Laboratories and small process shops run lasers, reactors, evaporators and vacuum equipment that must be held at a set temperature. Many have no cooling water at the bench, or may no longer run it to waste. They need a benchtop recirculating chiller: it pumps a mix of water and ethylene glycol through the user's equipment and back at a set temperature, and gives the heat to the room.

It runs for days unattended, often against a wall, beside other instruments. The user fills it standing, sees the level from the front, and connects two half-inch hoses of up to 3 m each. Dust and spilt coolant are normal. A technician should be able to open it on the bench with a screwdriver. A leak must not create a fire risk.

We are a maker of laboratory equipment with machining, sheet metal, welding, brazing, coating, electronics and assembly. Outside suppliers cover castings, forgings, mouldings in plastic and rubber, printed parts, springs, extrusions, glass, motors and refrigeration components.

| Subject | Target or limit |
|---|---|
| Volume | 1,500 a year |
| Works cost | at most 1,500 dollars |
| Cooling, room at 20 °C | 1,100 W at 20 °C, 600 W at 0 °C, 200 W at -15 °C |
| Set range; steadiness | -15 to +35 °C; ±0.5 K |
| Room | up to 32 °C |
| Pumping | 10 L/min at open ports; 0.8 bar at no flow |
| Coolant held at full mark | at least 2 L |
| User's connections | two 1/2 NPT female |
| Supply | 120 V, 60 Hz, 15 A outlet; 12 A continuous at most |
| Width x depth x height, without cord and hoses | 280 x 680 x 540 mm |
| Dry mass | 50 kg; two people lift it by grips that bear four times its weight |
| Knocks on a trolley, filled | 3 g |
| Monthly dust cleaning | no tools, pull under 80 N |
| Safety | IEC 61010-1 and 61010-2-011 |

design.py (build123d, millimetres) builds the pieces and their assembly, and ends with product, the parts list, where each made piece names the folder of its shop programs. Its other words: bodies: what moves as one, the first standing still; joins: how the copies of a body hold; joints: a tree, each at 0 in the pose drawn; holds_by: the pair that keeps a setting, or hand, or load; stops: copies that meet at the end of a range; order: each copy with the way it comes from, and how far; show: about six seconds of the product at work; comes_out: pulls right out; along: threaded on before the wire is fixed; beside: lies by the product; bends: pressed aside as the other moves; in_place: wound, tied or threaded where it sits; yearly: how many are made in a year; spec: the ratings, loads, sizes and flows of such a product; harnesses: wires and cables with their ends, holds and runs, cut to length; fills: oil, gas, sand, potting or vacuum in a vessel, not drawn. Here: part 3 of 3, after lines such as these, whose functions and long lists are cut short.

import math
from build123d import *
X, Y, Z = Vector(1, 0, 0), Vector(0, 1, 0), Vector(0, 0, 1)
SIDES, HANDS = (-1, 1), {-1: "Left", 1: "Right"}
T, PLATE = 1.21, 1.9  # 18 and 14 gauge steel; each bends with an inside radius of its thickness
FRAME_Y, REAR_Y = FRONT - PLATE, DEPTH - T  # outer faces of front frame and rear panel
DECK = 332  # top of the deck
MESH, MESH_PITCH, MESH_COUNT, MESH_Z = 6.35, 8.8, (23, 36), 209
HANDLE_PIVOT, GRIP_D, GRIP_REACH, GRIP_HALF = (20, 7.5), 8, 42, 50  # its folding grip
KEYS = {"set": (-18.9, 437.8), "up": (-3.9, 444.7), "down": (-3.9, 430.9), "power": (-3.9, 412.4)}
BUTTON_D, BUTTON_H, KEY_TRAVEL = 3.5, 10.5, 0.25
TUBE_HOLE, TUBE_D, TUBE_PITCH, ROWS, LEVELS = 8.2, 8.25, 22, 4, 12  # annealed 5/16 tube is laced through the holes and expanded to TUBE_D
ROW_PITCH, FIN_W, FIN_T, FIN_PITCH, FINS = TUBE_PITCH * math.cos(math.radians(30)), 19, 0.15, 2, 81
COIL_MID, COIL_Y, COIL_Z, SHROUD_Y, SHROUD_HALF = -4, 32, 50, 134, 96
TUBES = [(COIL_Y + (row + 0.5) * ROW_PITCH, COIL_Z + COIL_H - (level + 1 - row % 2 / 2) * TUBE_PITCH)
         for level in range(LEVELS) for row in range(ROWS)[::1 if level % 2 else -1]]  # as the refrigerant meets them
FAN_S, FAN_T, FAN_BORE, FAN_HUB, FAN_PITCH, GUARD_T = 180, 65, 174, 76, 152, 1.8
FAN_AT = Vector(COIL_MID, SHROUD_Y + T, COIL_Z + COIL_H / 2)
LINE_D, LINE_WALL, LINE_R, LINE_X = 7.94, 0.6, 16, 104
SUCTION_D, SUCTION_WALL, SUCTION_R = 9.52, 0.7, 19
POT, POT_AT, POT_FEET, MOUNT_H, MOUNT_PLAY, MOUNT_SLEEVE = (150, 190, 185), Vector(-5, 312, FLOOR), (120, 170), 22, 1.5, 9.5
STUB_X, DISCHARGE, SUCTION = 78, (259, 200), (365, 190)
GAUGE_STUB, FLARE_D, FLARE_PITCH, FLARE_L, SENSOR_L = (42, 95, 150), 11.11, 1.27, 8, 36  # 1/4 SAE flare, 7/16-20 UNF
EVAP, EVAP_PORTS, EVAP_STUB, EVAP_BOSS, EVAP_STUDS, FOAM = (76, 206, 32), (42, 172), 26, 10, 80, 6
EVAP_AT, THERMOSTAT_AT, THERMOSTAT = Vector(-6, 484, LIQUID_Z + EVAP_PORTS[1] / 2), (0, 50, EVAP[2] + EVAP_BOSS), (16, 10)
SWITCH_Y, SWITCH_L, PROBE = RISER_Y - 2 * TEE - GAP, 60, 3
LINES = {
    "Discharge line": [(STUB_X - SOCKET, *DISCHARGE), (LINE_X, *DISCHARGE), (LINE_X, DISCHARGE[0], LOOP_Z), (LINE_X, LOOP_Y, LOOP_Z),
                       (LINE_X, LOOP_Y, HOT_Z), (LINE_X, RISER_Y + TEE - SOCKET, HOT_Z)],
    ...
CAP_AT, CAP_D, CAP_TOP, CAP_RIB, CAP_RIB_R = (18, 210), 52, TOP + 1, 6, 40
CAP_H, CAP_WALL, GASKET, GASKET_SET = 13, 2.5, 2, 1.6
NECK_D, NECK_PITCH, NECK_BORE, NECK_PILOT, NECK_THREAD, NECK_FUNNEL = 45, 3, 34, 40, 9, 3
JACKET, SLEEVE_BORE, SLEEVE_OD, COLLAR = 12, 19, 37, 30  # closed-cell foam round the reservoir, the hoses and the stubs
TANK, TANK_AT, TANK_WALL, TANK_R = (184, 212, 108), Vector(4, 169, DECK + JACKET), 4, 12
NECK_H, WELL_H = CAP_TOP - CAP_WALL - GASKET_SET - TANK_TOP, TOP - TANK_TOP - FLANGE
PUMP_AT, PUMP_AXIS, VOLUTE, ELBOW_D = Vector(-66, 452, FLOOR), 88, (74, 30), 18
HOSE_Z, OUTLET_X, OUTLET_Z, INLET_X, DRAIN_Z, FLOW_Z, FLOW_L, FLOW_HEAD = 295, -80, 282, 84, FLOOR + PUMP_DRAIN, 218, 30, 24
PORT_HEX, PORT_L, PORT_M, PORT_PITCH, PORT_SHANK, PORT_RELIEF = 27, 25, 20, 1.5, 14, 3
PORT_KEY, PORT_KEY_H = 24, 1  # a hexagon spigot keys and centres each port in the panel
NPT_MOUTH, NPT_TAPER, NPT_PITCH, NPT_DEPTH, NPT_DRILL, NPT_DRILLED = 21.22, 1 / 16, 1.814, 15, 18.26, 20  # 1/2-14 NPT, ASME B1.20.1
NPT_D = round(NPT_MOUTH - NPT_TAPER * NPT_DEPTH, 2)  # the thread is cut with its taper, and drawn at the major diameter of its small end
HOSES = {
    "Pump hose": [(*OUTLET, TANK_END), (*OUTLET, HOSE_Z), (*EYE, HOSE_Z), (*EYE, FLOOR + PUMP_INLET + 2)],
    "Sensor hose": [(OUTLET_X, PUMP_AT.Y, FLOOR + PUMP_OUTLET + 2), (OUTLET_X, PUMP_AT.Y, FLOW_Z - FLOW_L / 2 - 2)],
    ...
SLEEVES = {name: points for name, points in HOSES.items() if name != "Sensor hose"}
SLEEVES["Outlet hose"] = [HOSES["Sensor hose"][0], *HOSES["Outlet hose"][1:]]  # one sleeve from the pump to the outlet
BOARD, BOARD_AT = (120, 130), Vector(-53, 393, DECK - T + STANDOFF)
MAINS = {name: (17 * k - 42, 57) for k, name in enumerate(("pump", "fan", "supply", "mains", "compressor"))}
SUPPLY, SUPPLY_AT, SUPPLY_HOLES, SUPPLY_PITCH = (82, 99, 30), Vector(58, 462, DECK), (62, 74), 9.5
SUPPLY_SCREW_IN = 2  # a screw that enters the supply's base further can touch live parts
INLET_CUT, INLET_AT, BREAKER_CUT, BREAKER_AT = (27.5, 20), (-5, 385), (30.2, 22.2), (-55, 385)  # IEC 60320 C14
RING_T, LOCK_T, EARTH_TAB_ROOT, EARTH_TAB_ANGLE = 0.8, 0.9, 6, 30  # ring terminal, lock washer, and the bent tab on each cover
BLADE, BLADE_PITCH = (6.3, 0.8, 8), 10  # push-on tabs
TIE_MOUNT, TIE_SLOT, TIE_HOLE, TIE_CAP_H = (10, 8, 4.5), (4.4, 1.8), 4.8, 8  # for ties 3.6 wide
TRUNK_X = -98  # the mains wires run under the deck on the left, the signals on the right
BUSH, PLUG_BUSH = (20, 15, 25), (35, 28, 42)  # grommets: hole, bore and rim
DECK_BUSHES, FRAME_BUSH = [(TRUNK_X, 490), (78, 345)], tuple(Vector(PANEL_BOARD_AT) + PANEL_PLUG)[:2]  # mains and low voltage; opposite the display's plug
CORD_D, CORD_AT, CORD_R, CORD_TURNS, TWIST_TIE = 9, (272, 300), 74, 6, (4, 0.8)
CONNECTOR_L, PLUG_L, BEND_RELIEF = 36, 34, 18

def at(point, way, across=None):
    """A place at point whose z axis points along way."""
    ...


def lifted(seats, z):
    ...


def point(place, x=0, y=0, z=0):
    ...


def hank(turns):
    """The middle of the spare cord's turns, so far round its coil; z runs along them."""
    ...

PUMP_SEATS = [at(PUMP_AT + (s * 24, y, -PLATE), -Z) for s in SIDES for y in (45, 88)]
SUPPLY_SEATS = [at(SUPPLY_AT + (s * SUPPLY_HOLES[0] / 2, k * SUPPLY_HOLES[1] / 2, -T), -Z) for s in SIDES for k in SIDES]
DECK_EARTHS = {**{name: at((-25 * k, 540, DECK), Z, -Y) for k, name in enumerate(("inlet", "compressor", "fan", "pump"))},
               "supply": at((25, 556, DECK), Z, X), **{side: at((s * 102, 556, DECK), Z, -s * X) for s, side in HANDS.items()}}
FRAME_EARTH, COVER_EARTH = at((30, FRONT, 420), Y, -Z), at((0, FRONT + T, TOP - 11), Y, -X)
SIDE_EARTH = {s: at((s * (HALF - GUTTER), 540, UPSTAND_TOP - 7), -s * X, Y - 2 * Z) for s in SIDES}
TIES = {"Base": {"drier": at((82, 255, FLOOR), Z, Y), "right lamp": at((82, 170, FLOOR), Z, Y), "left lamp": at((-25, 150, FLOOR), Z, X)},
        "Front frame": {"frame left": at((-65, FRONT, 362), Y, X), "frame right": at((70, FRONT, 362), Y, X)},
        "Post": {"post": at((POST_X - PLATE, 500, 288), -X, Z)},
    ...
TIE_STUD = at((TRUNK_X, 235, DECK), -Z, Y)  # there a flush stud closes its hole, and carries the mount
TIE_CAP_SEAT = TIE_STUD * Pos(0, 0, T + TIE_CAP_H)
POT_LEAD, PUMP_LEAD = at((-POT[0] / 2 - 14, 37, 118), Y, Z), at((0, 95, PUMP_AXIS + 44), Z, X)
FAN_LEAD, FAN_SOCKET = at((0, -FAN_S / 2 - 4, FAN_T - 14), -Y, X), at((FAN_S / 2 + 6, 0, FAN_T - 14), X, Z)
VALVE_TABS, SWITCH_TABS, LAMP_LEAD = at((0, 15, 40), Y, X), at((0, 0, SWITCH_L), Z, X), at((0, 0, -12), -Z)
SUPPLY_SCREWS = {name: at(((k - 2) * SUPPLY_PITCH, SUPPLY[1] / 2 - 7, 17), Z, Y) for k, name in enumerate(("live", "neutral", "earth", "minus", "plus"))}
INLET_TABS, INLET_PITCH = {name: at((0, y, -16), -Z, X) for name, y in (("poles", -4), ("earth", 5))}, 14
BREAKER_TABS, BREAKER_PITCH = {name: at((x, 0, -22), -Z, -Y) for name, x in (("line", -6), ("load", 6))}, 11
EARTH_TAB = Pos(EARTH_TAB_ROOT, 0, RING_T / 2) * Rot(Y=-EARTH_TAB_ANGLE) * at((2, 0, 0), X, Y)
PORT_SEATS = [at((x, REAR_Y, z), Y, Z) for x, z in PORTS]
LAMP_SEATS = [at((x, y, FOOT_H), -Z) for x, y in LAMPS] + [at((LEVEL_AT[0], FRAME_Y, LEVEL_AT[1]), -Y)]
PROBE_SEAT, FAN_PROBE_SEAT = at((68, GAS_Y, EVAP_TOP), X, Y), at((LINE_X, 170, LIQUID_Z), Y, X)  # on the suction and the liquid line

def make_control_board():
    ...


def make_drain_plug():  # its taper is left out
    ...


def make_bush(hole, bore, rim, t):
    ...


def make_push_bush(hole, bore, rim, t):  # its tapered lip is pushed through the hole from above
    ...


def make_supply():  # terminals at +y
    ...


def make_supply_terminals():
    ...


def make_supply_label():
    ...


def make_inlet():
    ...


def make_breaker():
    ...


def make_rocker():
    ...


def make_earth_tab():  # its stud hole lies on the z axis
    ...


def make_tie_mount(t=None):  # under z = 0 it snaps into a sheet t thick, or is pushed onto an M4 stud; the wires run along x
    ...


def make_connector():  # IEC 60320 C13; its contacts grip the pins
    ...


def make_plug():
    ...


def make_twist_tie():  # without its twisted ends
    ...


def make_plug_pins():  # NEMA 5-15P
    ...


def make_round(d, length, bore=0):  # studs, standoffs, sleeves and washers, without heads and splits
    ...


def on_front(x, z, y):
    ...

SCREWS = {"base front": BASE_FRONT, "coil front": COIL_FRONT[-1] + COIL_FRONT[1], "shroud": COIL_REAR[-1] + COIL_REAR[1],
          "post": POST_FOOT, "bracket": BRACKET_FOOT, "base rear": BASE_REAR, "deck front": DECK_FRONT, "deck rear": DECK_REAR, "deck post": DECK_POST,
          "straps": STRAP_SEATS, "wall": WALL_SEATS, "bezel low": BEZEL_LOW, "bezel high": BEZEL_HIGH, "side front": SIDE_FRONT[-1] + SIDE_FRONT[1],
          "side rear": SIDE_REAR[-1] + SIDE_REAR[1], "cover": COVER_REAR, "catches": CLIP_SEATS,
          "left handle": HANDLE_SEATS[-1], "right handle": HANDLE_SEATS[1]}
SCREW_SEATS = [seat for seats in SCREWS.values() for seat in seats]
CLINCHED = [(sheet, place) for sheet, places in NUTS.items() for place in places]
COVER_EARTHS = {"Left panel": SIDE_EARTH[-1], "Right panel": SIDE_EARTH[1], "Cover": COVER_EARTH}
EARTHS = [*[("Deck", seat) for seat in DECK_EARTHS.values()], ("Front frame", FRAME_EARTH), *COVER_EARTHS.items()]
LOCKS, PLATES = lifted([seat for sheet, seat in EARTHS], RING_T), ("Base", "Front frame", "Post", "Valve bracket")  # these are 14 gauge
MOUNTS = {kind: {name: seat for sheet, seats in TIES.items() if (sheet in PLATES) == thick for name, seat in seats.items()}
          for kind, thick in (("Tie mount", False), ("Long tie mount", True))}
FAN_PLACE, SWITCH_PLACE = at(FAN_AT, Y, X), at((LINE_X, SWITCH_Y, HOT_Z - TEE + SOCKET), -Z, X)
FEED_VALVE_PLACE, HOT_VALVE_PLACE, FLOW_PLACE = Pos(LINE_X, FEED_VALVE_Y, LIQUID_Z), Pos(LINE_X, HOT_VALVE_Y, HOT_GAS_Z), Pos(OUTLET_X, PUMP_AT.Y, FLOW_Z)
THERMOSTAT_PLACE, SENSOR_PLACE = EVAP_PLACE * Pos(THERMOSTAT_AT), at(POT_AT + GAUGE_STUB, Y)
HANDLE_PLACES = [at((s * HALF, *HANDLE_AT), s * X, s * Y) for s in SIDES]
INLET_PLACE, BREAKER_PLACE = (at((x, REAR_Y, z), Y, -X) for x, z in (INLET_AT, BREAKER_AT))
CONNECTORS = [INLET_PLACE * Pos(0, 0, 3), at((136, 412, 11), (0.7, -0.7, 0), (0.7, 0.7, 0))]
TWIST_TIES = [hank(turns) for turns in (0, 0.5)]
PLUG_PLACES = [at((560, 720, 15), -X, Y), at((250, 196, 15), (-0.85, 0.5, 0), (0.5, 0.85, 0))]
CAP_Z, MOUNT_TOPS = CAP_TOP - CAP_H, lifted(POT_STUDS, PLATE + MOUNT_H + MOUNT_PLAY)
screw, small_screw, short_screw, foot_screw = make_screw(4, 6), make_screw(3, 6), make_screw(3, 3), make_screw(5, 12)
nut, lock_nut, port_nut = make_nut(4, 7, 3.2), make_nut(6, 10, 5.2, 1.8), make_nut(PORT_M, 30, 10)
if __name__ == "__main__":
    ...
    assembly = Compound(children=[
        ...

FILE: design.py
        PORT_SEATS[2] * Pos(0, 0, PORT_L) * make_drain_plug(),  # Drain plug-1
        Pos(BOARD_AT) * make_control_board(),  # Control board-1
        Pos(SUPPLY_AT) * make_supply(),  # Power supply-1
        Pos(SUPPLY_AT) * make_supply_terminals(),  # Supply terminals-1
        *[seat * short_screw for seat in SUPPLY_SEATS],  # Supply screw
        at(SUPPLY_AT - Z * T, -Z, X) * make_supply_label(),  # Supply label-1
        INLET_PLACE * make_inlet(),  # Mains inlet-1
        BREAKER_PLACE * make_breaker(),  # Breaker-1
        BREAKER_PLACE * make_rocker(),  # Breaker rocker-1
        *[seat * Pos(0, 0, -PLATE if sheet in PLATES else -T) * make_round(4, 10) for sheet, seat in EARTHS],  # Earth stud
        *[seat * make_earth_tab() for seat in COVER_EARTHS.values()],  # Earth tab
        *[place * make_round(7.6, LOCK_T, 4.1) for place in LOCKS],  # Lock washer
        *[place * nut for place in lifted(LOCKS, LOCK_T)],  # Earth nut
        *[Pos(*place, DECK) * make_push_bush(*BUSH, 1.5) for place in DECK_BUSHES],  # Deck grommet
        on_front(*FRAME_BUSH, FRAME_Y) * make_bush(*PLUG_BUSH, 2),  # Frame grommet-1
        *[seat * make_tie_mount(T) for seat in MOUNTS["Tie mount"].values()],  # Tie mount
        *[seat * make_tie_mount(PLATE) for seat in MOUNTS["Long tie mount"].values()],  # Long tie mount
        TIE_STUD * make_round(4, 8),  # Tie stud-1
        TIE_CAP_SEAT * make_tie_mount(),  # Stud tie mount-1
        *[place * make_connector() for place in CONNECTORS],  # Cord connector
        *[place * make_plug() for place in PLUG_PLACES],  # Cord plug
        *[place * make_plug_pins() for place in PLUG_PLACES],  # Plug pins
        *[place * make_twist_tie() for place in TWIST_TIES],  # Twist tie
    ])


def made(name, material, finish, **more):
    return {name: {"folder": name.lower().replace(" ", "_"), "material": material, "finish": finish, **more}}


def unit(what, material, finish, grams, **more):
    return {"bought": what, "material": material, "finish": finish, "grams": grams, **more}


def thread(male, d, pitch, start, end):
    return {"male": male, "d": d, "pitch": pitch, "from": list(start), "to": list(end)}


def copies(name, last, first=1):
    return [f"{name}-{k}" for k in range(first, last + 1)]


def screws(group):
    first = SCREW_SEATS.index(SCREWS[group][0]) + 1
    return copies("Screw", first + len(SCREWS[group]) - 1, first)


def put(names, way=Z, travel=20):
    return {"put": [names] if isinstance(names, str) else names, "from": list(way), "travel": travel}


def group(name, steps, way, travel):
    return [{"group": name, "steps": steps}, put("@" + name, way, travel)]


def sheet(name, way, travel, *steps, past_lip=()):
    """A sheet piece is put in with its nuts, and with what these steps add."""
    nuts = [{"put": [f"Clinch nut-{k}"], "path": [list(place.z_axis.direction * 3), *past_lip]} for k, (owner, place) in enumerate(CLINCHED, 1) if owner == name]
    return group(name.lower(), [put(f"{name}-1"), *nuts, *steps], way, travel)


def mounts(sheet):
    """A sheet's tie mounts, pushed in from each of its faces."""
    seats = {TIE_POINTS[name][0]: seat.z_axis.direction for name, seat in TIES[sheet].items()}
    return [put(names, way, 8) for way in (X, -X, Y, -Y, Z, -Z) if (names := [copy for copy, out in seats.items() if out.dot(way) > 0.9])]


def earthing(first, last, way=Z):
    return [put(copies(name, last, first), way) for name in ("Lock washer", "Earth nut")]


# ---- Wiring

AMPS = {"compressor": 9.5, "pump": 1.1, "fan": 1, "supply": 0.4}
MAINS_AMPS, SUPPLY_AMPS, VALVE_AMPS, PANEL_AMPS, LAMP_AMPS, SENSOR_AMPS = sum(AMPS.values()), 2.2, 0.67, 0.2, 0.02, 0.01
PAIRS = {  # plug pairs, so that each unit is changed without opening the harness: the housing, and where its halves meet; z points to the unit
    "compressor": ("Mega-Fit 2x2", at((TRUNK_X, 378, 255), -Z, Y)), "thermostat": ("Mega-Fit 2", at((-24, 530, 240), -Z, Y)),
    "pump": ("Mini-Fit 1x3", at((-40, 500, 232), -Z, Y)), "fan": ("Mini-Fit 1x3", at((-18, 158, 300), X, Y))}
MOTORS = {"compressor": ("AC_RUN", "AWG14"), "pump": ("AC_PUMP", "AWG18"), "fan": ("AC_FUSED", "AWG18")}  # live net and wire
DECK_IN, EARTHED = "Deck grommet-2", "Earth nut-8"  # the steps before and after the earth studs get their leads and nuts
PANEL_CABLE = ["+5V", "GND", "DIN", "CLK", "CS", "GND", "SET", "UP", "DOWN", "POWER"]
PANEL_COLOURS = ["red", "black", "orange", "yellow", "blue", "black", "violet", "grey", "white", "brown"]
TIE_POINTS = {"trunk front": ("Stud tie mount-1", TIE_CAP_SEAT),
              **{name: (f"{kind}-{k}", seat) for kind, seats in MOUNTS.items() for k, (name, seat) in enumerate(seats.items(), 1)}}


def end(on, by, place, **more):
    """Wires leave along the place's z, and stand in a row along its x."""
    return {"on": on, "by": by, "at": list(place.position), "out": list(place.z_axis.direction), "row": list(place.x_axis.direction), **more}


def on_board(ref, **more):
    return {"board": "Control board-1", "ref": ref, **more}


def push_on(on, root, pitch=BLADE_PITCH):
    """Fully insulated receptacles."""
    return end(on, "spade 6.3", root * Pos(0, 0, BLADE[2]), pitch=pitch)


def ring(seat):
    stud = [place for sheet, place in EARTHS].index(seat) + 1
    return end(f"Earth stud-{stud}", "ring M4", seat * at(Vector(), X, Z))


def on_supply(*screws):
    places = [SUPPLY_AT + SUPPLY_SCREWS[name].position for name in screws]
    return end("Supply terminals-1", "fork M3.5", at(places[0], Y, Z), pins={str(k): list(place) for k, place in enumerate(places, 1)})


def tie(name, d):
    """A cable tie round a bundle of d, on its mount."""
    copy, seat = TIE_POINTS[name]
    return hold(name, point(seat, z=TIE_MOUNT[2] + d / 2), seat.x_axis.direction, tie=copy)


def hold(name, place, along, **more):
    """A loose breakout, unless more says what holds it."""
    return {name: {"at": list(place), "along": list(along), **more}}


def taped(name, on, place, along):
    return hold(name, place, along, by="tape", on=on)


def run(*via, **more):
    return {"via": [list(item) if isinstance(item, (tuple, Vector)) else item for item in via], **more}


def straight(start, finish, nets, size, colours, amps, first=1):
    """Wires in the order of the pins, from the first pin that is given."""
    return [[net, f"{start}.{first + k}", f"{finish}.{1 + k}", f"{size} {colour}", amps] for k, (net, colour) in enumerate(zip(nets, colours))]


def lamp_wires(name):
    return straight(f"j_{name}", name, ["+12V", "GND"], "AWG24", ["red", "black"], LAMP_AMPS)

def earth_lead(name, size, start, length, points, finish):
    return {"name": name, "after": DECK_IN, "ends": {"a": start, "b": finish}, "runs": [run("a", length, *points, "b")],
            "wires": [["PE", "a.1", "b.1", f"{size} green-yellow", 0]]}


def half(name, mate, turn=0):
    housing, place = PAIRS[name]
    place *= Rot(X=turn)
    return {"by": housing, "at": list(place.position), "out": list(place.z_axis.direction), "row": list(place.x_axis.direction), "mates": mate}


def own_leads(name, on, mouth, wires, *way, **more):
    """The leads that a unit is bought with, up to its plug."""
    return {"name": f"{name.capitalize()} lead", "after": DECK_IN, "ends": {"unit": end(on, "lead", mouth), "plug": half(name, f"Power.{name}")},
            "runs": [run("unit", *way, "plug", cover="sleeve")], "wires": wires, **more}


def motor_wires(name, live, neutral, earth, to):
    """Live, neutral and earth from these pins to a motor's plug."""
    net, size = MOTORS[name]
    return [[net, live, f"{to}.1", f"{size} {'red' if net == 'AC_RUN' else 'black'}", AMPS[name]], ["AC_N", neutral, f"{to}.2", f"{size} white", AMPS[name]],
            ["PE", earth, f"{to}.3", f"{size} green-yellow", 0]]


def motor_leads(name, on, mouth, *way):
    return own_leads(name, on, mouth, motor_wires(name, "unit.1", "unit.2", "unit.3", "plug"), *way)


def cord(name, k, start, *way, **more):
    return {"name": name, "ends": {"connector": start, "plug": end(f"Cord plug-{k}", "mould", PLUG_PLACES[k - 1] * Pos(0, 0, PLUG_L + BEND_RELIEF))},
            "runs": [run("connector", *way, "plug")], **more,
            "cables": [{"kind": "3x2.08 black mains cable SJT", "d": CORD_D, "from": "connector", "to": "plug", "amps": MAINS_AMPS}]}


def coiled(turns):
    """A place on the spare cord, which goes once round the hank in all its turns."""
    return hank(turns) * Rot(Z=360 * (turns + 1) / CORD_TURNS) * Pos(CORD_D, 0)


def half_turn(turns):
    """Its length from one twist tie to the other, and its way."""
    points = [coiled(turns + k / 8).position for k in range(5)]
    return round(Spline(*points).length), *points[1:-1]


CORD_STARTS, HALF_TURNS = lifted(CONNECTORS, CONNECTOR_L + BEND_RELIEF), {f"coil {k + 1}": k / 2 for k in range(2 * CORD_TURNS)}
(MAINS_BUSH, SIGNAL_BUSH), TANK_SIDE = [Vector(*place, DECK) for place in DECK_BUSHES], X * (TANK_AT.X - TANK[0] / 2 - JACKET)
HARNESSES = [
    cord("Mains cord", 1, end("Mains inlet-1", "C13", CORD_STARTS[0], drawn="Cord connector-1"), 735,  # a part of its 3 m
         (INLET_AT[0], 675, 365), (25, 700, 280), (81, 700, 170), (124, 700, 116), (218, 700, 78), (378, 700, 72), (455, 715, 30)),
    cord("Spare cord", 2, end("Cord connector-2", "mould", CORD_STARTS[1]), 82, "coil 1",
         *[step for name, turns in list(HALF_TURNS.items())[1:] for step in (*half_turn(turns - 0.5), name)], 378, (335, 355, 8), (275, 386, 6), (200, 350, 4.5), (166, 275, 9), (180, 238, 14),
         holds={name: {"by": f"Twist tie-{k % 2 + 1}", "at": list(coiled(turns).position), "along": list(coiled(turns).z_axis.direction)}
                for k, (name, turns) in enumerate(HALF_TURNS.items())}),
    earth_lead("Inlet earth", "AWG14", push_on("Mains inlet-1", INLET_PLACE * INLET_TABS["earth"]), 90, [(-3, 520, 370)], ring(DECK_EARTHS["inlet"])),
    earth_lead("Supply earth", "AWG18", on_supply("earth"), 60, [], ring(DECK_EARTHS["supply"])),
    *[earth_lead(f"{side} panel earth", "AWG14", ring(DECK_EARTHS[side]), 150, [(s * 76, 554, 360), (s * 84, 558, 410)],
                 push_on(f"Earth tab-{k}", SIDE_EARTH[s] * EARTH_TAB)) for k, (s, side) in enumerate(HANDS.items(), 1)],
    earth_lead("Cover earth", "AWG14", ring(FRAME_EARTH), 150, [(18, 38, 388), (-18, 40, 400), (-45, 41, 440)], push_on("Earth tab-3", COVER_EARTH * EARTH_TAB)),
    {"name": "Inlet", "after": EARTHED,
     "ends": {"inlet": push_on("Mains inlet-1", INLET_PLACE * INLET_TABS["poles"], INLET_PITCH), "breaker": push_on("Breaker-1", BREAKER_PLACE * BREAKER_TABS["line"], BREAKER_PITCH)},
     "runs": [run("inlet", 90, (-26, 512, 392), "breaker")],
     "wires": [["L_IN", "inlet.1", "breaker.1", "AWG14 black", MAINS_AMPS], ["N_IN", "inlet.2", "breaker.2", "AWG14 white", MAINS_AMPS]]},
    {"name": "Breaker", "after": EARTHED,
     "ends": {"breaker": push_on("Breaker-1", BREAKER_PLACE * BREAKER_TABS["load"], BREAKER_PITCH), "board": on_board("TB4")},
     "runs": [run("breaker", 95, (-54, 500, 378), "board")],
     "wires": [["AC_L", "breaker.1", "board.2", "AWG14 black", MAINS_AMPS], ["AC_N", "breaker.2", "board.1", "AWG14 white", MAINS_AMPS]]},
    {"name": "Power", "after": DECK_IN,
     "ends": {**{f"tb_{name}": on_board(f"TB{k}") for k, name in enumerate(MAINS, 1) if name != "mains"}, **{f"pe_{name}": ring(DECK_EARTHS[name]) for name in MOTORS},
              **{name: half(name, f"{name.capitalize()} lead.plug", 180) for name in PAIRS},
              "psu": on_supply("live", "neutral"), "switch": push_on("Pressure switch-1", SWITCH_PLACE * SWITCH_TABS)},
     "holds": {**tie("terminals", 7.1), **tie("supply", 4.8), **tie("trunk rear", 8.7), **tie("trunk middle", 8.3), **tie("trunk front", 8.3), **tie("shroud left", 8.3),
               **tie("shroud right", 7.5), **tie("post", 7.7), **hold("above", MAINS_BUSH + Z * 10, Z), **hold("below", MAINS_BUSH - Z * 10, Z)},
     "runs": [run("tb_compressor", 45, "terminals"), run("pe_compressor", 50, "terminals"), run("tb_supply", 45, "terminals"), run("terminals", 76, "supply", 36, "psu"),
              run("terminals", 75, (-84, 491, 360), "above"), run("tb_pump", 48, (-97, 478, 360), "above"), run("tb_fan", 56, (-86, 480, 362), "above"),
              run("pe_pump", 65, (-90, 503, 356), "above"), run("pe_fan", 95, (-55, 515, 345), (-85, 499, 364), "above"), run("above", 20, "below"),
              run("below", 105, (-80, 492, 308), (-45, 498, 314), "post"), run("post", 52, "pump"), run("post", 50, "thermostat"),
              run("below", 85, (-100, 470, 305), "trunk rear"), run("trunk rear", 80, "compressor"),
              run("trunk rear", 86, "trunk middle", 103, "trunk front", 113, (TRUNK_X, 175, 310), "shroud left", cover="sleeve"), run("shroud left", 42, "fan"),
              run("shroud left", 121, "shroud right", cover="sleeve"), run("shroud right", 150, (82, 160, 296), (92, 180, 260), (100, 182, 212), "switch", cover="sleeve")],
     "wires": [["AC_FUSED", "tb_supply.2", "psu.1", "AWG18 black", AMPS["supply"]], ["AC_N", "tb_supply.1", "psu.2", "AWG18 white", AMPS["supply"]],
               # the compressor's live goes through the thermostat and the pressure switch, which need neither relay nor controller
               ["AC_COOL", "tb_compressor.2", "thermostat.1", "AWG14 black", AMPS["compressor"]], ["AC_LIMIT", "thermostat.2", "switch.1", "AWG14 red", AMPS["compressor"]],
               *motor_wires("compressor", "switch.2", "tb_compressor.1", "pe_compressor.1", "compressor"),
               *[wire for name in ("pump", "fan") for wire in motor_wires(name, f"tb_{name}.2", f"tb_{name}.1", f"pe_{name}.1", name)]]},
    motor_leads("compressor", "Compressor-1", Pos(POT_AT) * POT_LEAD, 125, (TRUNK_X, 376, 165)),
    motor_leads("pump", "Pump-1", Pos(PUMP_AT) * PUMP_LEAD, 95),
    motor_leads("fan", "Fan frame-1", FAN_PLACE * FAN_LEAD, 75, (18, 180, 303)),
    own_leads("thermostat", "Thermostat-1", THERMOSTAT_PLACE * Pos(0, 0, THERMOSTAT[1]),
              straight("unit", "plug", ["AC_COOL", "AC_LIMIT"], "AWG14", ["black", "red"], AMPS["compressor"]),
              110, (64, 505, 205), (48, 534, 200), "evaporator", 54, holds=taped("evaporator", "Evaporator foam-1", (10, 532, 196), X)),
    {"name": "12 V", "after": DECK_IN, "ends": {"psu": on_supply("minus", "plus"), "board": on_board("J1")}, "holds": {**tie("12 V rear", 3.5), **tie("12 V front", 3.5)},
     "runs": [run("psu", 80, (90, 530, 344), "12 V rear", 126, (106, 412, 338), "12 V front", 85, (14, 405, 370), "board", cover="twisted")],
     "wires": [["VIN", "psu.2", "board.1", "AWG20 red", SUPPLY_AMPS], ["GND", "psu.1", "board.2", "AWG20 black", SUPPLY_AMPS]]},
    {"name": "Control", "after": "Drain hose foam-1",  # sensors and lamps bring their own leads, which are wrapped in when they lie
     "ends": {"j_valves": on_board("J2"), "j_flow": on_board("J4"),
              **{f"j_{name}": on_board(ref, fitted_in_place=True) for name, ref in (("probes", "J3"), ("left", "J7"), ("right", "J8"))},
              "hot": push_on("Hot gas valve-1", HOT_VALVE_PLACE * VALVE_TABS), "feed": push_on("Expansion valve-1", FEED_VALVE_PLACE * VALVE_TABS),
              "pressure": end("Pressure sensor-1", "lead", SENSOR_PLACE * Pos(0, 0, SENSOR_L - FLARE_L)),
              "probe": end("Pipe probe-1", "lead", PROBE_SEAT * at(-X * (SUCTION_D / 2 + PROBE), -X, Z)),
              "sensor": end("Flow sensor-1", "lead", FLOW_PLACE * at(X * FLOW_HEAD, X, Y)),
              **{name: end(f"Blue lamp-{k}", "lead", LAMP_SEATS[k - 1] * LAMP_LEAD) for k, name in enumerate(("left", "right"), 1)}},
     "holds": {**tie("plugs", 8.5), **tie("bracket", 5), **tie("drier", 5), **tie("right lamp", 5), **tie("left lamp", 2.8),
               **hold("suction", (LINE_X - 15, SUCTION[0], 270), Z, tie="Suction foam-1"), **taped("evaporator", "Evaporator foam-1", (10, 437.5, 228), X),
               **hold("lamps", (-15, 336, 364), X), **hold("valves", (84, 340, 215), Z), **hold("probes", (68, 412, 246), Y)},
     "runs": [run("j_valves", 80, (10, 378, 372), "plugs"), run("j_probes", 65, (10, 362, 366), "plugs"), run("j_flow", 55, (10, 350, 362), "plugs"),
              run("j_left", 38, "lamps"), run("j_right", 24, "lamps"), run("lamps", 65, "plugs"),
              run("plugs", 122, SIGNAL_BUSH + (-12, 0, 18), SIGNAL_BUSH + (0, 0, 4), SIGNAL_BUSH + (2, 4, -20), "suction", cover="spiral", dressed=True),
              run("suction", 80, (92, 348, 228), "hot"), run("suction", 65, "valves", cover="spiral"),
              run("valves", 110, (83, 308, 182), "bracket", cover="spiral", dressed=True),  # clear of the compressor and the hot valve
              run("valves", 130, (84, 350, 160), (92, 380, 125), "feed", cover="sleeve"), run("bracket", 115, (86, 285, 45), "drier", 86, "right lamp", cover="spiral"),
              run("right lamp", 82, (66, 120, 40), "right"), run("right lamp", 120, (60, 150, 33), "left lamp", 75, (-58, 125, 40), "left"),
              run("suction", 70, "probes", cover="spiral"), run("probes", 45, "probe"), run("probes", 115, (58, 444, 215), (48, 454, 182), "pressure", cover="sleeve"),
              run("probes", 75, "evaporator", 75, "sensor", cover="sleeve")],
     "wires": [*straight("j_valves", "hot", ["+12V", "HOT"], "AWG22", ["red", "orange"], VALVE_AMPS),
               *straight("j_valves", "feed", ["+12V", "FEED"], "AWG22", ["red", "blue"], VALVE_AMPS, first=3),
               *straight("j_probes", "pressure", ["+5V", "BOIL", "GND"], "AWG24", ["red", "white", "black"], SENSOR_AMPS),
               *straight("j_probes", "probe", ["VAPOUR", "GND"], "AWG26", ["black", "black"], SENSOR_AMPS, first=4),
               *straight("j_flow", "sensor", ["+5V", "GND", "FLOW_IN", "NTC"], "AWG24", ["red", "black", "yellow", "white"], SENSOR_AMPS),
               *lamp_wires("left"), *lamp_wires("right")]},
    {"name": "Fan probe", "after": "Fan probe-1",
     "ends": {"probe": end("Fan probe-1", "lead", FAN_PROBE_SEAT * at((-LINE_D / 2 - PROBE / 2, 0, 6), Z, Y)), "fan": end("Fan frame-1", "JST XH 2", FAN_PLACE * FAN_SOCKET)},
     "runs": [run("probe", 135, (98, 188, 95), (104, 186, 170), "fan", cover="bonded")],
     "wires": straight("fan", "probe", ["FAN_NTC", "FAN_0V"], "AWG26", ["black", "black"], SENSOR_AMPS)},
    {"name": "Front", "after": "Sight clamp-2",
     "ends": {"j_panel": on_board("J5"), "j_level": on_board("J6", fitted_in_place=True), "display": {"board": "Display board-1", "ref": "J1"},
              "level": end("Blue lamp-3", "lead", LAMP_SEATS[2] * LAMP_LEAD)},
     "holds": {**tie("wall", 6), **tie("frame left", 2.8), **tie("frame right", 2.8),
               **taped("tank rear", "Tank wrap-1", TANK_SIDE + (-3.5, 235, 385), Y), **taped("tank front", "Tank wrap-1", TANK_SIDE + (-3.5, 100, 385), Y)},
     "runs": [run("j_panel", 45, "wall"), run("j_level", 55, "wall"),
              run("wall", 120, (-92, 305, 416), (-108, 275, 400), "tank rear", 137, (-107, 168, 378), "tank front", cover="spiral"),  # it falls away from the board, against drips
              run("tank front", 150, (-104, 70, 400), (-98, 48, 440), (-80, 42, 432), "display", cover="sleeve"),
              run("tank front", 100, (-104, 56, 368), "frame left", 140, "frame right", 85, (98, 42, 385), "level", cover="twisted")],
     "wires": [*straight("j_panel", "display", PANEL_CABLE, "AWG26", PANEL_COLOURS, PANEL_AMPS), *lamp_wires("level")]}]

PAINT, DARK, STEEL, EPDM = "#8e8f93 paint", "#55565a paint", "galvanised steel DX51D", "rubber EPDM"
FAN = "EC condenser fan 180 x 65, 115 V 75 W, 830 m3/h, earthed, locked-rotor protected, its speed set by an NTC probe"
LED, TAPE = "LED display, 4 digits 14.2 mm, green", "closed-cell foam insulation tape 3 x {}, two layers"
SWITCH, BREAKER = "tactile switch 6 x 6 x 10.5, surface mount, 1.6 N", "rocker switch with circuit breaker, 2-pole, 15 A 125 V, snap-in"
PSU, MOTOR_SCREW, PUMP_SCREW = "switch-mode power supply in a vented case, 12 V 50 W", "Motor screw, thread lock", "Pump screw, thread lock"
CORD = "mains cord SJT 14/3, 3 m, NEMA 5-15P to IEC 60320 C13, 15 A"
FOLDING = "folding steel handle 140 x 70, 8 mm grip, sprung shut, opens to 90 degrees, 770 N"
CAP_THREAD = thread(False, NECK_D, NECK_PITCH, Z * 0, Z * (CAP_H - CAP_WALL - GASKET_SET))
HAIRPINS, RETURNS = copies("Hairpin", len(TUBES) // 2), copies("Return bend", len(TUBES) // 2 - 1)
CHAIN = [  # the line assembly as it is put together: each part, the one it is brazed to, and the way it comes from
    ("Discharge line-1", "Tee-1", Y), ("Link-1", "Tee-1", -Y), ("Tee-2", "Link-1", -Y), ("Condenser line-1", "Tee-2", -Y), ("Hot gas line-1", "Tee-1", -Z),
    ("Hot gas valve-1", "Hot gas line-1", Y), ("Bypass line-1", "Hot gas valve-1", Y), ("Tee-3", "Bypass line-1", -Z), ("Feed line-1", "Tee-3", Y),
    ("Link-3", "Tee-3", -Y), ("Expansion valve-1", "Link-3", -Y), ("Link-2", "Expansion valve-1", -Y), ("Drier-1", "Link-2", -Y),
    ("Liquid line-1", "Drier-1", -Y), ("Pressure switch-1", "Tee-2", -Z)]
HOSE_TAILS = [("Tank barb-1", "Pump-1"), ("Pump-1", "Flow sensor-1"), ("Flow sensor-1", "Port-1"), ("Port-2", "Evaporator-1"),
              ("Evaporator-1", "Tank barb-2"), ("Pump-1", "Port-3")]

product = {
    "name": "Benchtop recirculating chiller",
    "yearly": 1500,
    "pieces": {
        **{k: v for name in ("Base", "Front frame", "Rear panel", "Deck", "Post", "Valve bracket", "Right end plate", "Left end plate", "Shroud", "Strap", "Filter rail",
                              "Splash wall")
           for k, v in made(name, STEEL, "zinc steel").items()},
        **made("Right panel", "steel DC01", PAINT), **made("Left panel", "steel DC01", PAINT), **made("Cover", "steel DC01", PAINT),
        **made("Bezel", "steel DC01", DARK), **made("Grille", "steel DC01", DARK),
        **made("Overlay", "PET", "#5c6068 plastic", flexible=True),
        **made("Window film", "polyester film", "clear"),
        **made("Display pane", "acrylic", "clear green"), **made("Level pane", "acrylic", "clear blue"),
        **made("Display board", "FR4", "green"), **made("Control board", "FR4", "green"),
        **made("Ball stud", "free-cutting steel 11SMnPb30", "zinc steel"), **made("Catch", "stainless spring steel 301", "stainless", flexible=True),
        **{k: v for name in ("Filter", "Tank wrap", "Floor pad", "Top pad") for k, v in made(name, "foam", "black foam").items()},
        **made("Fins", "aluminium 3003-H14", "aluminium"),
        **{k: v for name in ("Return bend", "Link", "Suction line", *LINES) for k, v in made(name, "copper", "copper").items()},
        **made("Hairpin", "copper", "copper", set=True), **made("Tank barb", "HDPE", "white plastic"),
        **made("Tank", "HDPE", "white plastic"), **made("Port", "brass C360", "brass", threads=[
            thread(False, NPT_D, NPT_PITCH, Z * PORT_L, Z * (PORT_L - NPT_DEPTH)), thread(True, PORT_M, PORT_PITCH, Z * -(PORT_KEY_H + PORT_RELIEF), Z * -PORT_SHANK)]),
        **made("Neck", "HDPE", "white plastic", threads=[thread(True, NECK_D, NECK_PITCH, Z * (NECK_H - NECK_THREAD), Z * NECK_H)]),
        **made("Cap", "PP", "black plastic", threads=[CAP_THREAD]),
        **made("Cap gasket", EPDM, "black rubber"), **made("Well", EPDM, "black rubber"),
        MOTOR_SCREW: {"bought": "ISO7045 M4x8"},  # ball studs and the grille's nuts get thread lock too
        PUMP_SCREW: {"bought": "ISO4017 M4x8"},
        "Handle": unit(FOLDING, "mild steel S235", "zinc steel", 250), "Handle bail": unit(FOLDING, "mild steel S235", "zinc steel", 90),
        "Clinch nut": {"bought": "CLINCH M4"}, "Foot nut": {"bought": "CLINCH M5"}, "Earth nut": {"bought": "ISO4032 M4"},
        "Screw": {"bought": "ISO7045 M4x6"}, "Board screw": {"bought": "ISO7045 M3x6"}, "Supply screw": {"bought": "ISO7045 M3x3"},
        "Foot screw": {"bought": "ISO7045 M5x12"}, "Nut": {"bought": "ISO4032 M4"}, "Lock nut": {"bought": "ISO7040 M6"},
        "Port nut": {"bought": "ISO4035 M20x1.5", "finish": "brass"}, "Standoff": {"bought": "STANDOFF M3x10"},
        "Grille stud": {"bought": "STUD M4x8", "finish": DARK}, "Compressor stud": {"bought": "STUD M6x35"}, "Earth stud": {"bought": "STUD M4x10"},
        "Mount washer": unit("large washer ISO 7093 M6", "zinc steel", "zinc steel", 2.8),
        "Mount sleeve": unit("compressor mount sleeve 9.5 x 6.5 x 23.5", "zinc steel", "zinc steel", 7),
        "Compressor mount": unit("compressor grommet 28 x 22", "rubber NR", "black rubber", 11),
        "Foot": unit("ribbed rubber foot 28 x 25 with steel washer, M5, 20 kg", "rubber", "black rubber", 14),
        "Compressor": unit("hermetic compressor 1/2 hp, R452A, 115 V 750 W, with start gear and overload protector", "mild steel S235", "black paint", 11600, threads=[
            thread(True, FLARE_D, FLARE_PITCH, GAUGE_STUB, Vector(GAUGE_STUB) - Y * (FLARE_L + 2))]),
        "Fan frame": unit(FAN, "die-cast aluminium", "black paint", 1100, threads=[
            thread(False, 4, 0.7, p.position + Z * z, p.position + Z * (z + 8)) for p in GridLocations(FAN_PITCH, FAN_PITCH, 2, 2) for z in (0, FAN_T - 8)]),
        "Fan guard": unit("wire finger guard 180", "zinc steel", "zinc steel", 85),
        "Fan rotor": unit(FAN, "steel hub with pa6 blades", "black plastic", 600),
        "Evaporator": unit("brazed plate evaporator 76 x 206, 12 plates, 45 bar", "stainless steel 316", "stainless", 1200, threads=[
            thread(True, 6, 1, (0, s * EVAP_STUDS / 2, -FOAM), (0, s * EVAP_STUDS / 2, -FOAM - 12)) for s in SIDES] + [
            thread(False, 4, 0.7, THERMOSTAT_AT, Vector(THERMOSTAT_AT) - Z * 8)]),
        "Evaporator foam": unit(TAPE.format(50), "foam", "black foam", 27), "Pump foam": unit(TAPE.format(50), "foam", "black foam", 10),
        "Suction foam": unit(TAPE.format(25), "foam", "black foam", 7), "Feed foam": unit(TAPE.format(25), "foam", "black foam", 5),
        **{f"{name} foam": unit("closed-cell foam insulation tube 19 x 9", "foam", "black foam", round(0.05 * Polyline(*points).length)) for name, points in SLEEVES.items()},
        "Port foam": unit("closed-cell foam insulation tube 35 x 6", "foam", "black foam", 1),
        "Cover seal": unit("self-adhesive closed-cell foam tape 12 x 6", "foam", "black foam", 3),
        "Tee": unit("copper solder tee 5/16", "copper", "copper", 12),
        "Drier": unit("filter drier with 1/4 SAE access valve, copper, 5/16 solder ends", "copper", "copper", 90),
        "Expansion valve": unit("pulse-width solenoid expansion valve, 12 V 8 W, 5/16 solder ends", "brass", "brass", 170),
        "Hot gas valve": unit("hot gas bypass solenoid valve, 12 V 8 W, 5/16 solder ends", "brass", "brass", 170),
        "Pressure switch": unit("high-pressure switch, opens at 31 bar, 120 V 13 A running and 65 A starting, 5/16 copper tail", "copper", "copper", 60),
        "Thermostat": unit("potted disc thermostat, opens at 55 C, 125 V 16 A, M4 stud", "brass", "brass", 10, threads=[thread(True, 4, 0.7, Z * 0, Z * -6)]),
        "Pressure sensor": unit("refrigerant pressure transducer 0 to 13 bar, proof 33 bar, 5 V, 1/4 SAE flare nut", "brass", "brass", 45, threads=[
            thread(False, FLARE_D, FLARE_PITCH, Z * -FLARE_L, Z * 0)]),
        "Pipe probe": unit("clip-on NTC pipe probe 10k, for 3/8 tube", "stainless steel 304", "stainless", 1.4, flexible=True),
        "Fan probe": unit("clip-on NTC pipe probe 10k, for 5/16 tube", "stainless steel 304", "stainless", 1.2, flexible=True),
        "Pipe clip": unit("nylon P-clip for 8 mm, M4", "pa66", "white plastic", 0.8, flexible=True),
        "Pump": unit("magnet-driven centrifugal pump, 115 V 80 W, 1.0 bar shut, 25 L/min open, thermally protected, drain tail, brass inserts in its legs",
                     "PP-GF30", "black plastic", 2300, threads=[
            thread(False, 4, 0.7, seat.position - PUMP_AT + Z * PLATE, seat.position - PUMP_AT + Z * 10) for seat in PUMP_SEATS]),
        "Flow sensor": unit("flow sensor 1 to 20 L/min with NTC temperature probe, 5 V, 1/2 barbs", "PP-GF30", "black plastic", 45),
        **{name: unit("silicone hose with a wire helix, 12.7 x 19.5, bend radius 25", "silicone", "black rubber", round(0.22 * Polyline(*points).length))
           for name, points in HOSES.items()},
        "Sight tube": unit("clear PVC hose 6.35 x 9.5", "PVC", "clear", 7, flexible=True),
        "Hose clamp": unit("stepless ear clamp 17.8 to 21", "stainless steel 304", "stainless", 2),
        "Sight clamp": unit("stepless ear clamp 8.8 to 10.5", "stainless steel 304", "stainless", 1),
        "Sight barb": unit("spin-weld hose barb 1/4", "HDPE", "white plastic", 1),
        "Drain plug": unit("hexagon socket pipe plug 1/2 NPT", "brass", "brass", 25, threads=[thread(True, NPT_D, NPT_PITCH, Z * 0, Z * -10)]),
        "Power supply": unit(PSU, "aluminium", "aluminium", 215, threads=[
            thread(False, 3, 0.5, p.position, p.position + Z * SUPPLY_SCREW_IN) for p in GridLocations(*SUPPLY_HOLES, 2, 2).locations]),
        "Supply terminals": unit(PSU, "pa66", "black plastic", 15),
        "Supply label": unit("printed label 44 x 20, 'M3 x 3 screws only: longer ones can touch live parts'", "PET", "white plastic", 0.4),
        "Mains inlet": unit("appliance inlet IEC 60320 C14, 15 A 125 V, snap-in", "pa6", "black plastic", 11),
        "Breaker": unit(BREAKER, "pa66", "black plastic", 25), "Breaker rocker": unit(BREAKER, "pa66", "black plastic", 4),
        "Earth tab": unit("stud-mount push-on tab 6.3 x 0.8, bent 30 degrees, M4", "brass, tinned", "tin", 0.8),
        **{kind: unit(f"push-in cable tie mount, 4.8 hole, {t:.1f} mm panel, V0", "pa66", "white plastic", 0.4) for kind, t in zip(MOUNTS, (T, PLATE))},
        "Tie stud": {"bought": "STUD M4x8"}, "Stud tie mount": unit("cable tie mount to push onto an M4 stud, V0", "pa66", "white plastic", 0.7),
        "Lock washer": unit("spring lock washer M4, DIN 127 B, 4.1 x 7.6 x 0.9", "zinc steel", "zinc steel", 0.2),
        "Deck grommet": unit("push-in rubber grommet for a 20 mm hole, 20 x 15, 1.5 mm panel", "rubber", "black rubber", 2, flexible=True),
        "Frame grommet": unit("rubber grommet for a 35 mm hole, 35 x 28, 2 mm panel", "rubber", "black rubber", 5.3, flexible=True),
        "Blue lamp": unit("snap-in LED lamp 6.35, blue, 12 V 0.2 W", "pc", "#1030ff plastic", 1),
        "Display": unit(LED, "epoxy", "#0b5a2a plastic", 8), "Display digits": unit(LED, "epoxy", "#58e030 plastic", 1),
        "Key switch": unit(SWITCH, "pa6", "black plastic", 0.25), "Key button": unit(SWITCH, "pom", "grey plastic", 0.09),
        "Twist tie": unit("plastic twist tie with a wire core, 4 wide", "pvc", "black plastic", 0.4, flexible=True),
        "Cord connector": unit(CORD, "pvc", "black plastic", 30), "Cord plug": unit(CORD, "pvc", "black plastic", 30), "Plug pins": unit(CORD, "brass", "nickel", 7)},
    "bodies": {
        "cabinet": ["Base-1"], "rotor": ["Fan rotor-1"], "rocker": ["Breaker rocker-1"], "cap": ["Cap-1", "Cap gasket-1"],
        "grille": ["Grille-1", "Filter-1", *copies("Filter rail", 2), *copies("Grille stud", 6), *copies("Ball stud", 4), *copies("Nut", 2)],
        **{f"{side.lower()} handle": [f"Handle bail-{k}"] for k, side in enumerate(HANDS.values(), 1)},
        **{name + " key": [f"Key button-{k}"] for k, name in enumerate(KEYS, 1)}},
    "joins": [
        *[[stud, "Grille-1", "press"] for stud in copies("Grille stud", 6)], *[[stud, "Base-1", "press"] for stud in copies("Compressor stud", 4)],
        *[[post, "Bezel-1", "press"] for post in copies("Standoff", 4)], *[[post, "Deck-1", "press"] for post in copies("Standoff", 9, 5)],
        *[[f"Clinch nut-{k}", f"{owner}-1", "press"] for k, (owner, place) in enumerate(CLINCHED, 1)], *[[nut, "Base-1", "press"] for nut in copies("Foot nut", 4)],
        *[[f"Earth stud-{k}", f"{owner}-1", "press"] for k, (owner, seat) in enumerate(EARTHS, 1)],
        *[[TIE_POINTS[name][0], f"{owner}-1", "snap"] for owner, seats in TIES.items() for name in seats],
        ["Tie stud-1", "Deck-1", "press"], ["Stud tie mount-1", "Tie stud-1", "press"], ["Supply label-1", "Deck-1", "glue"],
        ["Pipe probe-1", "Suction line-1", "clamp"], ["Fan probe-1", "Liquid line-1", "clamp"], ["Pipe clip-1", "Link-2", "clamp"],
        ["Mains inlet-1", "Rear panel-1", "snap"], ["Breaker-1", "Rear panel-1", "snap"],
        ["Blue lamp-1", "Base-1", "snap"], ["Blue lamp-2", "Base-1", "snap"], ["Blue lamp-3", "Front frame-1", "snap"],
        *[[part, "Window film-1", "glue"] for part in ("Bezel-1", "Overlay-1", "Display pane-1", "Level pane-1")],
        *[[seal, "Cover-1", "glue"] for seal in copies("Cover seal", 2)],
        *[[part, "Display board-1", "solder"] for part in ["Display-1", *copies("Key switch", 4)]],
        *[[pin, f"{side} end plate-1", "crimp"] for pin in HAIRPINS for side in HANDS.values()],  # expanded into plates and fins
        *[[HAIRPINS[k // 2], f"Fins-{int((y - COIL_Y) / ROW_PITCH) + 1}", "crimp"] for k, (y, z) in enumerate(TUBES)],
        *[[bend, pin, "solder"] for k, bend in enumerate(RETURNS) for pin in HAIRPINS[k:k + 2]],  # these and all the lines are torch brazed
        *[[part, other, "solder"] for part, other, way in CHAIN],
        ["Discharge line-1", "Compressor-1", "solder"], ["Condenser line-1", HAIRPINS[0], "solder"], ["Liquid line-1", HAIRPINS[-1], "solder"],
        ["Feed line-1", "Evaporator-1", "solder"], ["Suction line-1", "Evaporator-1", "solder"], ["Suction line-1", "Compressor-1", "solder"],
        ["Evaporator foam-1", "Evaporator-1", "glue"], ["Suction foam-1", "Suction line-1", "glue"], ["Feed foam-1", "Feed line-1", "glue"], ["Pump foam-1", "Pump hose foam-1", "glue"],
        *[[f"{hose} foam-1", f"{hose}-1", "press"] for hose in SLEEVES], *[[foam, "Rear panel-1", "glue"] for foam in copies("Port foam", 3)],
        *[[part, "Tank-1", "weld"] for part in ["Neck-1", *copies("Tank barb", 2), *copies("Sight barb", 2)]],  # spin welded
        ["Floor pad-1", "Tank wrap-1", "glue"], ["Top pad-1", "Tank wrap-1", "glue"],  # the seams of the tank's jacket
        ["Cap gasket-1", "Cap-1", "press"],  # it is caught behind the crest of the thread
        ["Cord connector-1", "Mains inlet-1", "press"],  # its sprung contacts grip the pins
        ["Well-1", "Neck-1", "press"],
        *[[f"{hose}-1", tail, "press"] for hose, tails in zip(HOSES, HOSE_TAILS) for tail in tails],
        *[[f"Hose clamp-{2 * k + end}", f"{hose}-1", "crimp"] for k, hose in enumerate(HOSES) for end in (1, 2)],
        *[[part, "Sight tube-1", how] for name, how in (("Sight barb", "press"), ("Sight clamp", "crimp")) for part in copies(name, 2)]],
    "joints": [
        {"name": "fan", "type": "hinge", "on": "cabinet", "moves": "rotor", "at": list(FAN_AT), "axis": [0, 1, 0]},
        {"name": "breaker", "type": "hinge", "on": "cabinet", "moves": "rocker", "at": list(point(BREAKER_PLACE, z=1)), "axis": [0, 0, 1], "range": [-16, 0],
         "holds_by": ["Breaker-1", "Breaker rocker-1"]},
        {"name": "cap", "type": "screw", "on": "cabinet", "moves": "cap", "at": [*CAP_AT, CAP_Z], "axis": [0, 0, 1], "pitch": NECK_PITCH, "range": [0, 1080], "comes_out": True,
         "holds_by": ["Cap gasket-1", "Neck-1"]},
        {"name": "grille", "type": "slide", "on": "cabinet", "moves": "grille", "at": [0, 0, MESH_Z], "axis": [0, -1, 0], "range": [0, 60], "comes_out": True,
         "holds_by": ["Catch-1", "Ball stud-1"]},
        *[{"name": f"{side.lower()} handle", "type": "hinge", "on": "cabinet", "moves": f"{side.lower()} handle",
           "at": list(point(HANDLE_PLACES[k - 1], 0, *HANDLE_PIVOT)), "axis": [0, -s, 0], "range": [0, 90],
           "holds_by": [f"Handle-{k}", f"Handle bail-{k}"]} for k, (s, side) in enumerate(HANDS.items(), 1)],
        *[{"name": name, "type": "slide", "on": "cabinet", "moves": name + " key", "at": [x, 0, z], "axis": [0, 1, 0], "range": [0, KEY_TRAVEL]} for name, (x, z) in KEYS.items()]],
    "stops": [{"joint": "grille", "at": 0, "between": ["Grille-1", "Front frame-1"]}],
    "bends": [[f"Catch-{c}", f"Ball stud-{b}"] for c, b in ((1, 1), (2, 3), (3, 2), (4, 4))],
    "harnesses": HARNESSES,
    "beside": ["Cord connector-2", "Cord plug-2", "Plug pins-2", *copies("Twist tie", 2)],
    "fills": [{"in": "Tank-1", "of": "water and ethylene glycol", "litres": 2.65}],  # the refrigerant charge is left out
    "order": [  # nuts and studs are pressed into the sheets before these are coated
        *sheet("Base", Z, 20, put(copies("Foot nut", 4)), put(copies("Compressor stud", 4), -Z, 40), *mounts("Base")),
        *group("condenser", [*sheet("Left end plate", -X, 20), *[put(row, X) for row in copies("Fins", ROWS)], *sheet("Right end plate", X, 20),
                             put(HAIRPINS, -X, 200), put(RETURNS, X),
                             *group("fan", [put("Shroud-1"), *mounts("Shroud"), put(["Fan frame-1", "Fan rotor-1"], Y), put(copies(MOTOR_SCREW, 4), -Y),
                                            put("Fan guard-1", Y), put(copies(MOTOR_SCREW, 8, 5), Y)], Y, 110),
                             put(screws("shroud"), Y)], Z, 20),
        *sheet("Front frame", -Y, 20, put("Earth stud-8", -Y), *mounts("Front frame")), put(screws("base front") + screws("coil front"), -Y),
        *group("compressor", [put("Compressor-1"), put(copies("Compressor mount", 4), -Z)], Z, 40),
        put(copies("Mount sleeve", 4), Z, 40), put(copies("Mount washer", 4)), put(copies("Lock nut", 4)),
        *sheet("Post", Z, 40, *mounts("Post")), *sheet("Valve bracket", Z, 40, *mounts("Valve bracket")), put(screws("post") + screws("bracket"), -Z),
        put("Evaporator-1", X), put(copies("Lock nut", 6, 5), -X),
        *group("lines", [put("Tee-1"), *[put(part, way, 12) for part, other, way in CHAIN], {"put": ["Pipe clip-1"], "in_place": "opened"}], X, 60),
        put("Suction line-1", X, 60), put(copies(MOTOR_SCREW, 10, 9), X, 30),
        put("Pressure sensor-1", Y, 12), put("Thermostat-1", X), put("Pipe probe-1", -Y), put("Fan probe-1", -X, 12),
        {"put": ["Evaporator foam-1"], "in_place": "wound"},  # the layer towards the post is stuck on beforehand
        {"put": ["Suction foam-1", "Feed foam-1"], "in_place": "wound"},
        *group("pump", [put("Pump-1"), {"put": ["Pump foam-1"], "in_place": "wound"}, put("Drain hose-1", Y, 100),
                        {"put": ["Hose clamp-11"], "in_place": "threaded"}], Z, 40), put(copies(PUMP_SCREW, 4), -Z),
        put(copies("Foot", 4) + copies("Blue lamp", 2), -Z), put(copies("Foot screw", 4), -Z, 40),

        *sheet("Rear panel", Y, 60, put(copies("Port", 3) + ["Mains inlet-1"], Y, 40), put(["Breaker-1", "Breaker rocker-1"], Y, 40),
               put(copies("Port nut", 3), -Y, 40), put(copies("Port foam", 3), -Y, 45), put("Drain plug-1", Y)), put(screws("base rear"), Y),
        *sheet("Deck", X, 250, put(copies("Standoff", 9, 5) + copies("Earth stud", 7), -Z), put("Tie stud-1"), put(["Power supply-1", "Supply terminals-1"]),
               put(copies("Supply screw", 4), -Z), put("Supply label-1", -Z), put("Control board-1"), put(copies("Board screw", 9, 5))),
        put(screws("deck front"), -Y), put(screws("deck rear"), Y), put(screws("deck post")),
        *mounts("Deck"), put("Stud tie mount-1", -Z, 10), put(copies("Deck grommet", 2)),
        *earthing(1, 7), *earthing(8, 8, Y),
        *group("tank", [put("Tank-1"), put("Neck-1"), put(copies("Tank barb", 2), -Z), put(copies("Sight barb", 2), -Y),
                        put("Floor pad-1", -Z, 30), put("Top pad-1", Z, 30), {"put": ["Tank wrap-1"], "in_place": "wound"}], Z, 150),
        put(copies("Strap", 2), Z, 130), put(screws("straps")), *sheet("Splash wall", Z, 80, *mounts("Splash wall")), put(screws("wall")),
        put("Sensor hose-1", Z, 25), put("Flow sensor-1", Z, 25),
        *[{"put": [f"{hose}-1"], "in_place": "threaded"} for hose in HOSES if hose not in ("Sensor hose", "Drain hose")],  # bent into place and pushed on
        # clamps and sleeves ride on their hoses; the clamps are closed now, and the sleeves drawn over them and glued at the ends
        {"put": [*copies("Hose clamp", 10), "Hose clamp-12"], "in_place": "threaded"},
        *[{"put": [f"{hose} foam-1"], "along": f"{hose}-1"} for hose in SLEEVES],
        put(["Blue lamp-3", "Frame grommet-1"], -Y), {"put": ["Sight tube-1"], "in_place": "threaded"}, {"put": copies("Sight clamp", 2), "in_place": "threaded"},
        *sheet("Bezel", -Y, 40, put(copies("Standoff", 4), -Y), put("Window film-1", -Y), put("Overlay-1", -Y), put(["Display pane-1", "Level pane-1"], Y, 30),
               *group("display", [put("Display board-1"), put(["Display-1", "Display digits-1"], -Y),
                                  *[put([f"Key switch-{k}", f"Key button-{k}"], -Y) for k in range(1, 5)]], Y, 40),
               put(copies("Board screw", 4), Y, 30), past_lip=[[0, 0, -30], [0, 20, 0]]),
        put(screws("bezel low"), -Y), put(screws("bezel high"), Y),
        *[step for k, (s, side) in enumerate(HANDS.items(), 1) for step in sheet(
            f"{side} panel", s * X, 45, put(f"Earth stud-{8 + k}", s * X), put([f"Handle-{k}", f"Handle bail-{k}"], s * X, 40),
            put(screws(f"{side.lower()} handle"), s * X), put(f"Earth tab-{k}", -s * X), *earthing(8 + k, 8 + k, -s * X))],
        put(screws("side front"), -Y), put(screws("side rear"), Y),
        {"group": "cover", "steps": [put("Cover-1"), put(copies("Cover seal", 2), -Z), put("Earth stud-11", -Y), put("Earth tab-3", Y), *earthing(11, 11, Y)]},
        {"put": ["@cover"], "path": [[0, 5, 0], [0, 0, 30]]}, put(screws("cover"), Y), put("Well-1", Z, 25),
        *group("cap", [put("Cap-1"), put("Cap gasket-1", -Z)], Z, 20),
        put(copies("Catch", 4), -Y), put(screws("catches"), -Y),
        *group("grille", [put("Grille-1"), put(copies("Grille stud", 6), -Y), put("Filter-1", Y, 30), put(copies("Filter rail", 2), Y, 30),
                          put(copies("Ball stud", 4) + copies("Nut", 2), Y)], -Y, 30),
        put("Cord connector-1", Y), put("Cord connector-2", X, 60), put(["Cord plug-1", "Plug pins-1"]), put(["Cord plug-2", "Plug pins-2"]),
        put(copies("Twist tie", 2))],
    "show": [
        {"move": {"cap": 1080}, "seconds": 0.8}, {"move": {"cap": 0}, "seconds": 0.8},
        {"move": {"power": KEY_TRAVEL}, "seconds": 0.3}, {"light": True, "seconds": 0.3}, {"move": {"power": 0, "up": KEY_TRAVEL}, "seconds": 0.3},
        {"move": {"up": 0, "fan": 2160}, "seconds": 2, "steady": True}, {"move": {"grille": 60}, "seconds": 0.8}, {"move": {"grille": 0}, "seconds": 0.8}],
    "spec": {
        "volts": 120, "watts": 1440, "range_c": [-20, 40], "bar": 1.0, "rpm": 4400,
        "wetted": ["Tank-1", "Neck-1", "Pump-1", "Evaporator-1", "Flow sensor-1", *copies("Port", 3), *[f"{hose}-1" for hose in HOSES],
                   *copies("Tank barb", 2), *copies("Sight barb", 2), "Sight tube-1", "Drain plug-1", "Cap gasket-1"],
        "meets": ["water", "ethylene glycol"],
        "mates": [[f"Port-{k}", "1/2 NPT"] for k in (1, 2, 3)],
        "loads": [{"in": "Hairpin-1", "bar": 45}, {"in": "Discharge line-1", "bar": 45},
                  {"on": "Handle-2", "newtons": 770, "way": [0, 0, 1]}],  # both handles bear four times the weight, IEC 61010-1
        "flows": [{"of": "water", "bar": 1.0, "in": list(point(PORT_SEATS[1], z=PORT_L - 3)), "out": list(point(PORT_SEATS[0], z=PORT_L - 3)), "bore": 9},
                  {"of": "refrigerant", "bar": 31, "in": [STUB_X, *DISCHARGE], "out": [STUB_X, *SUCTION], "bore": 3}]}}
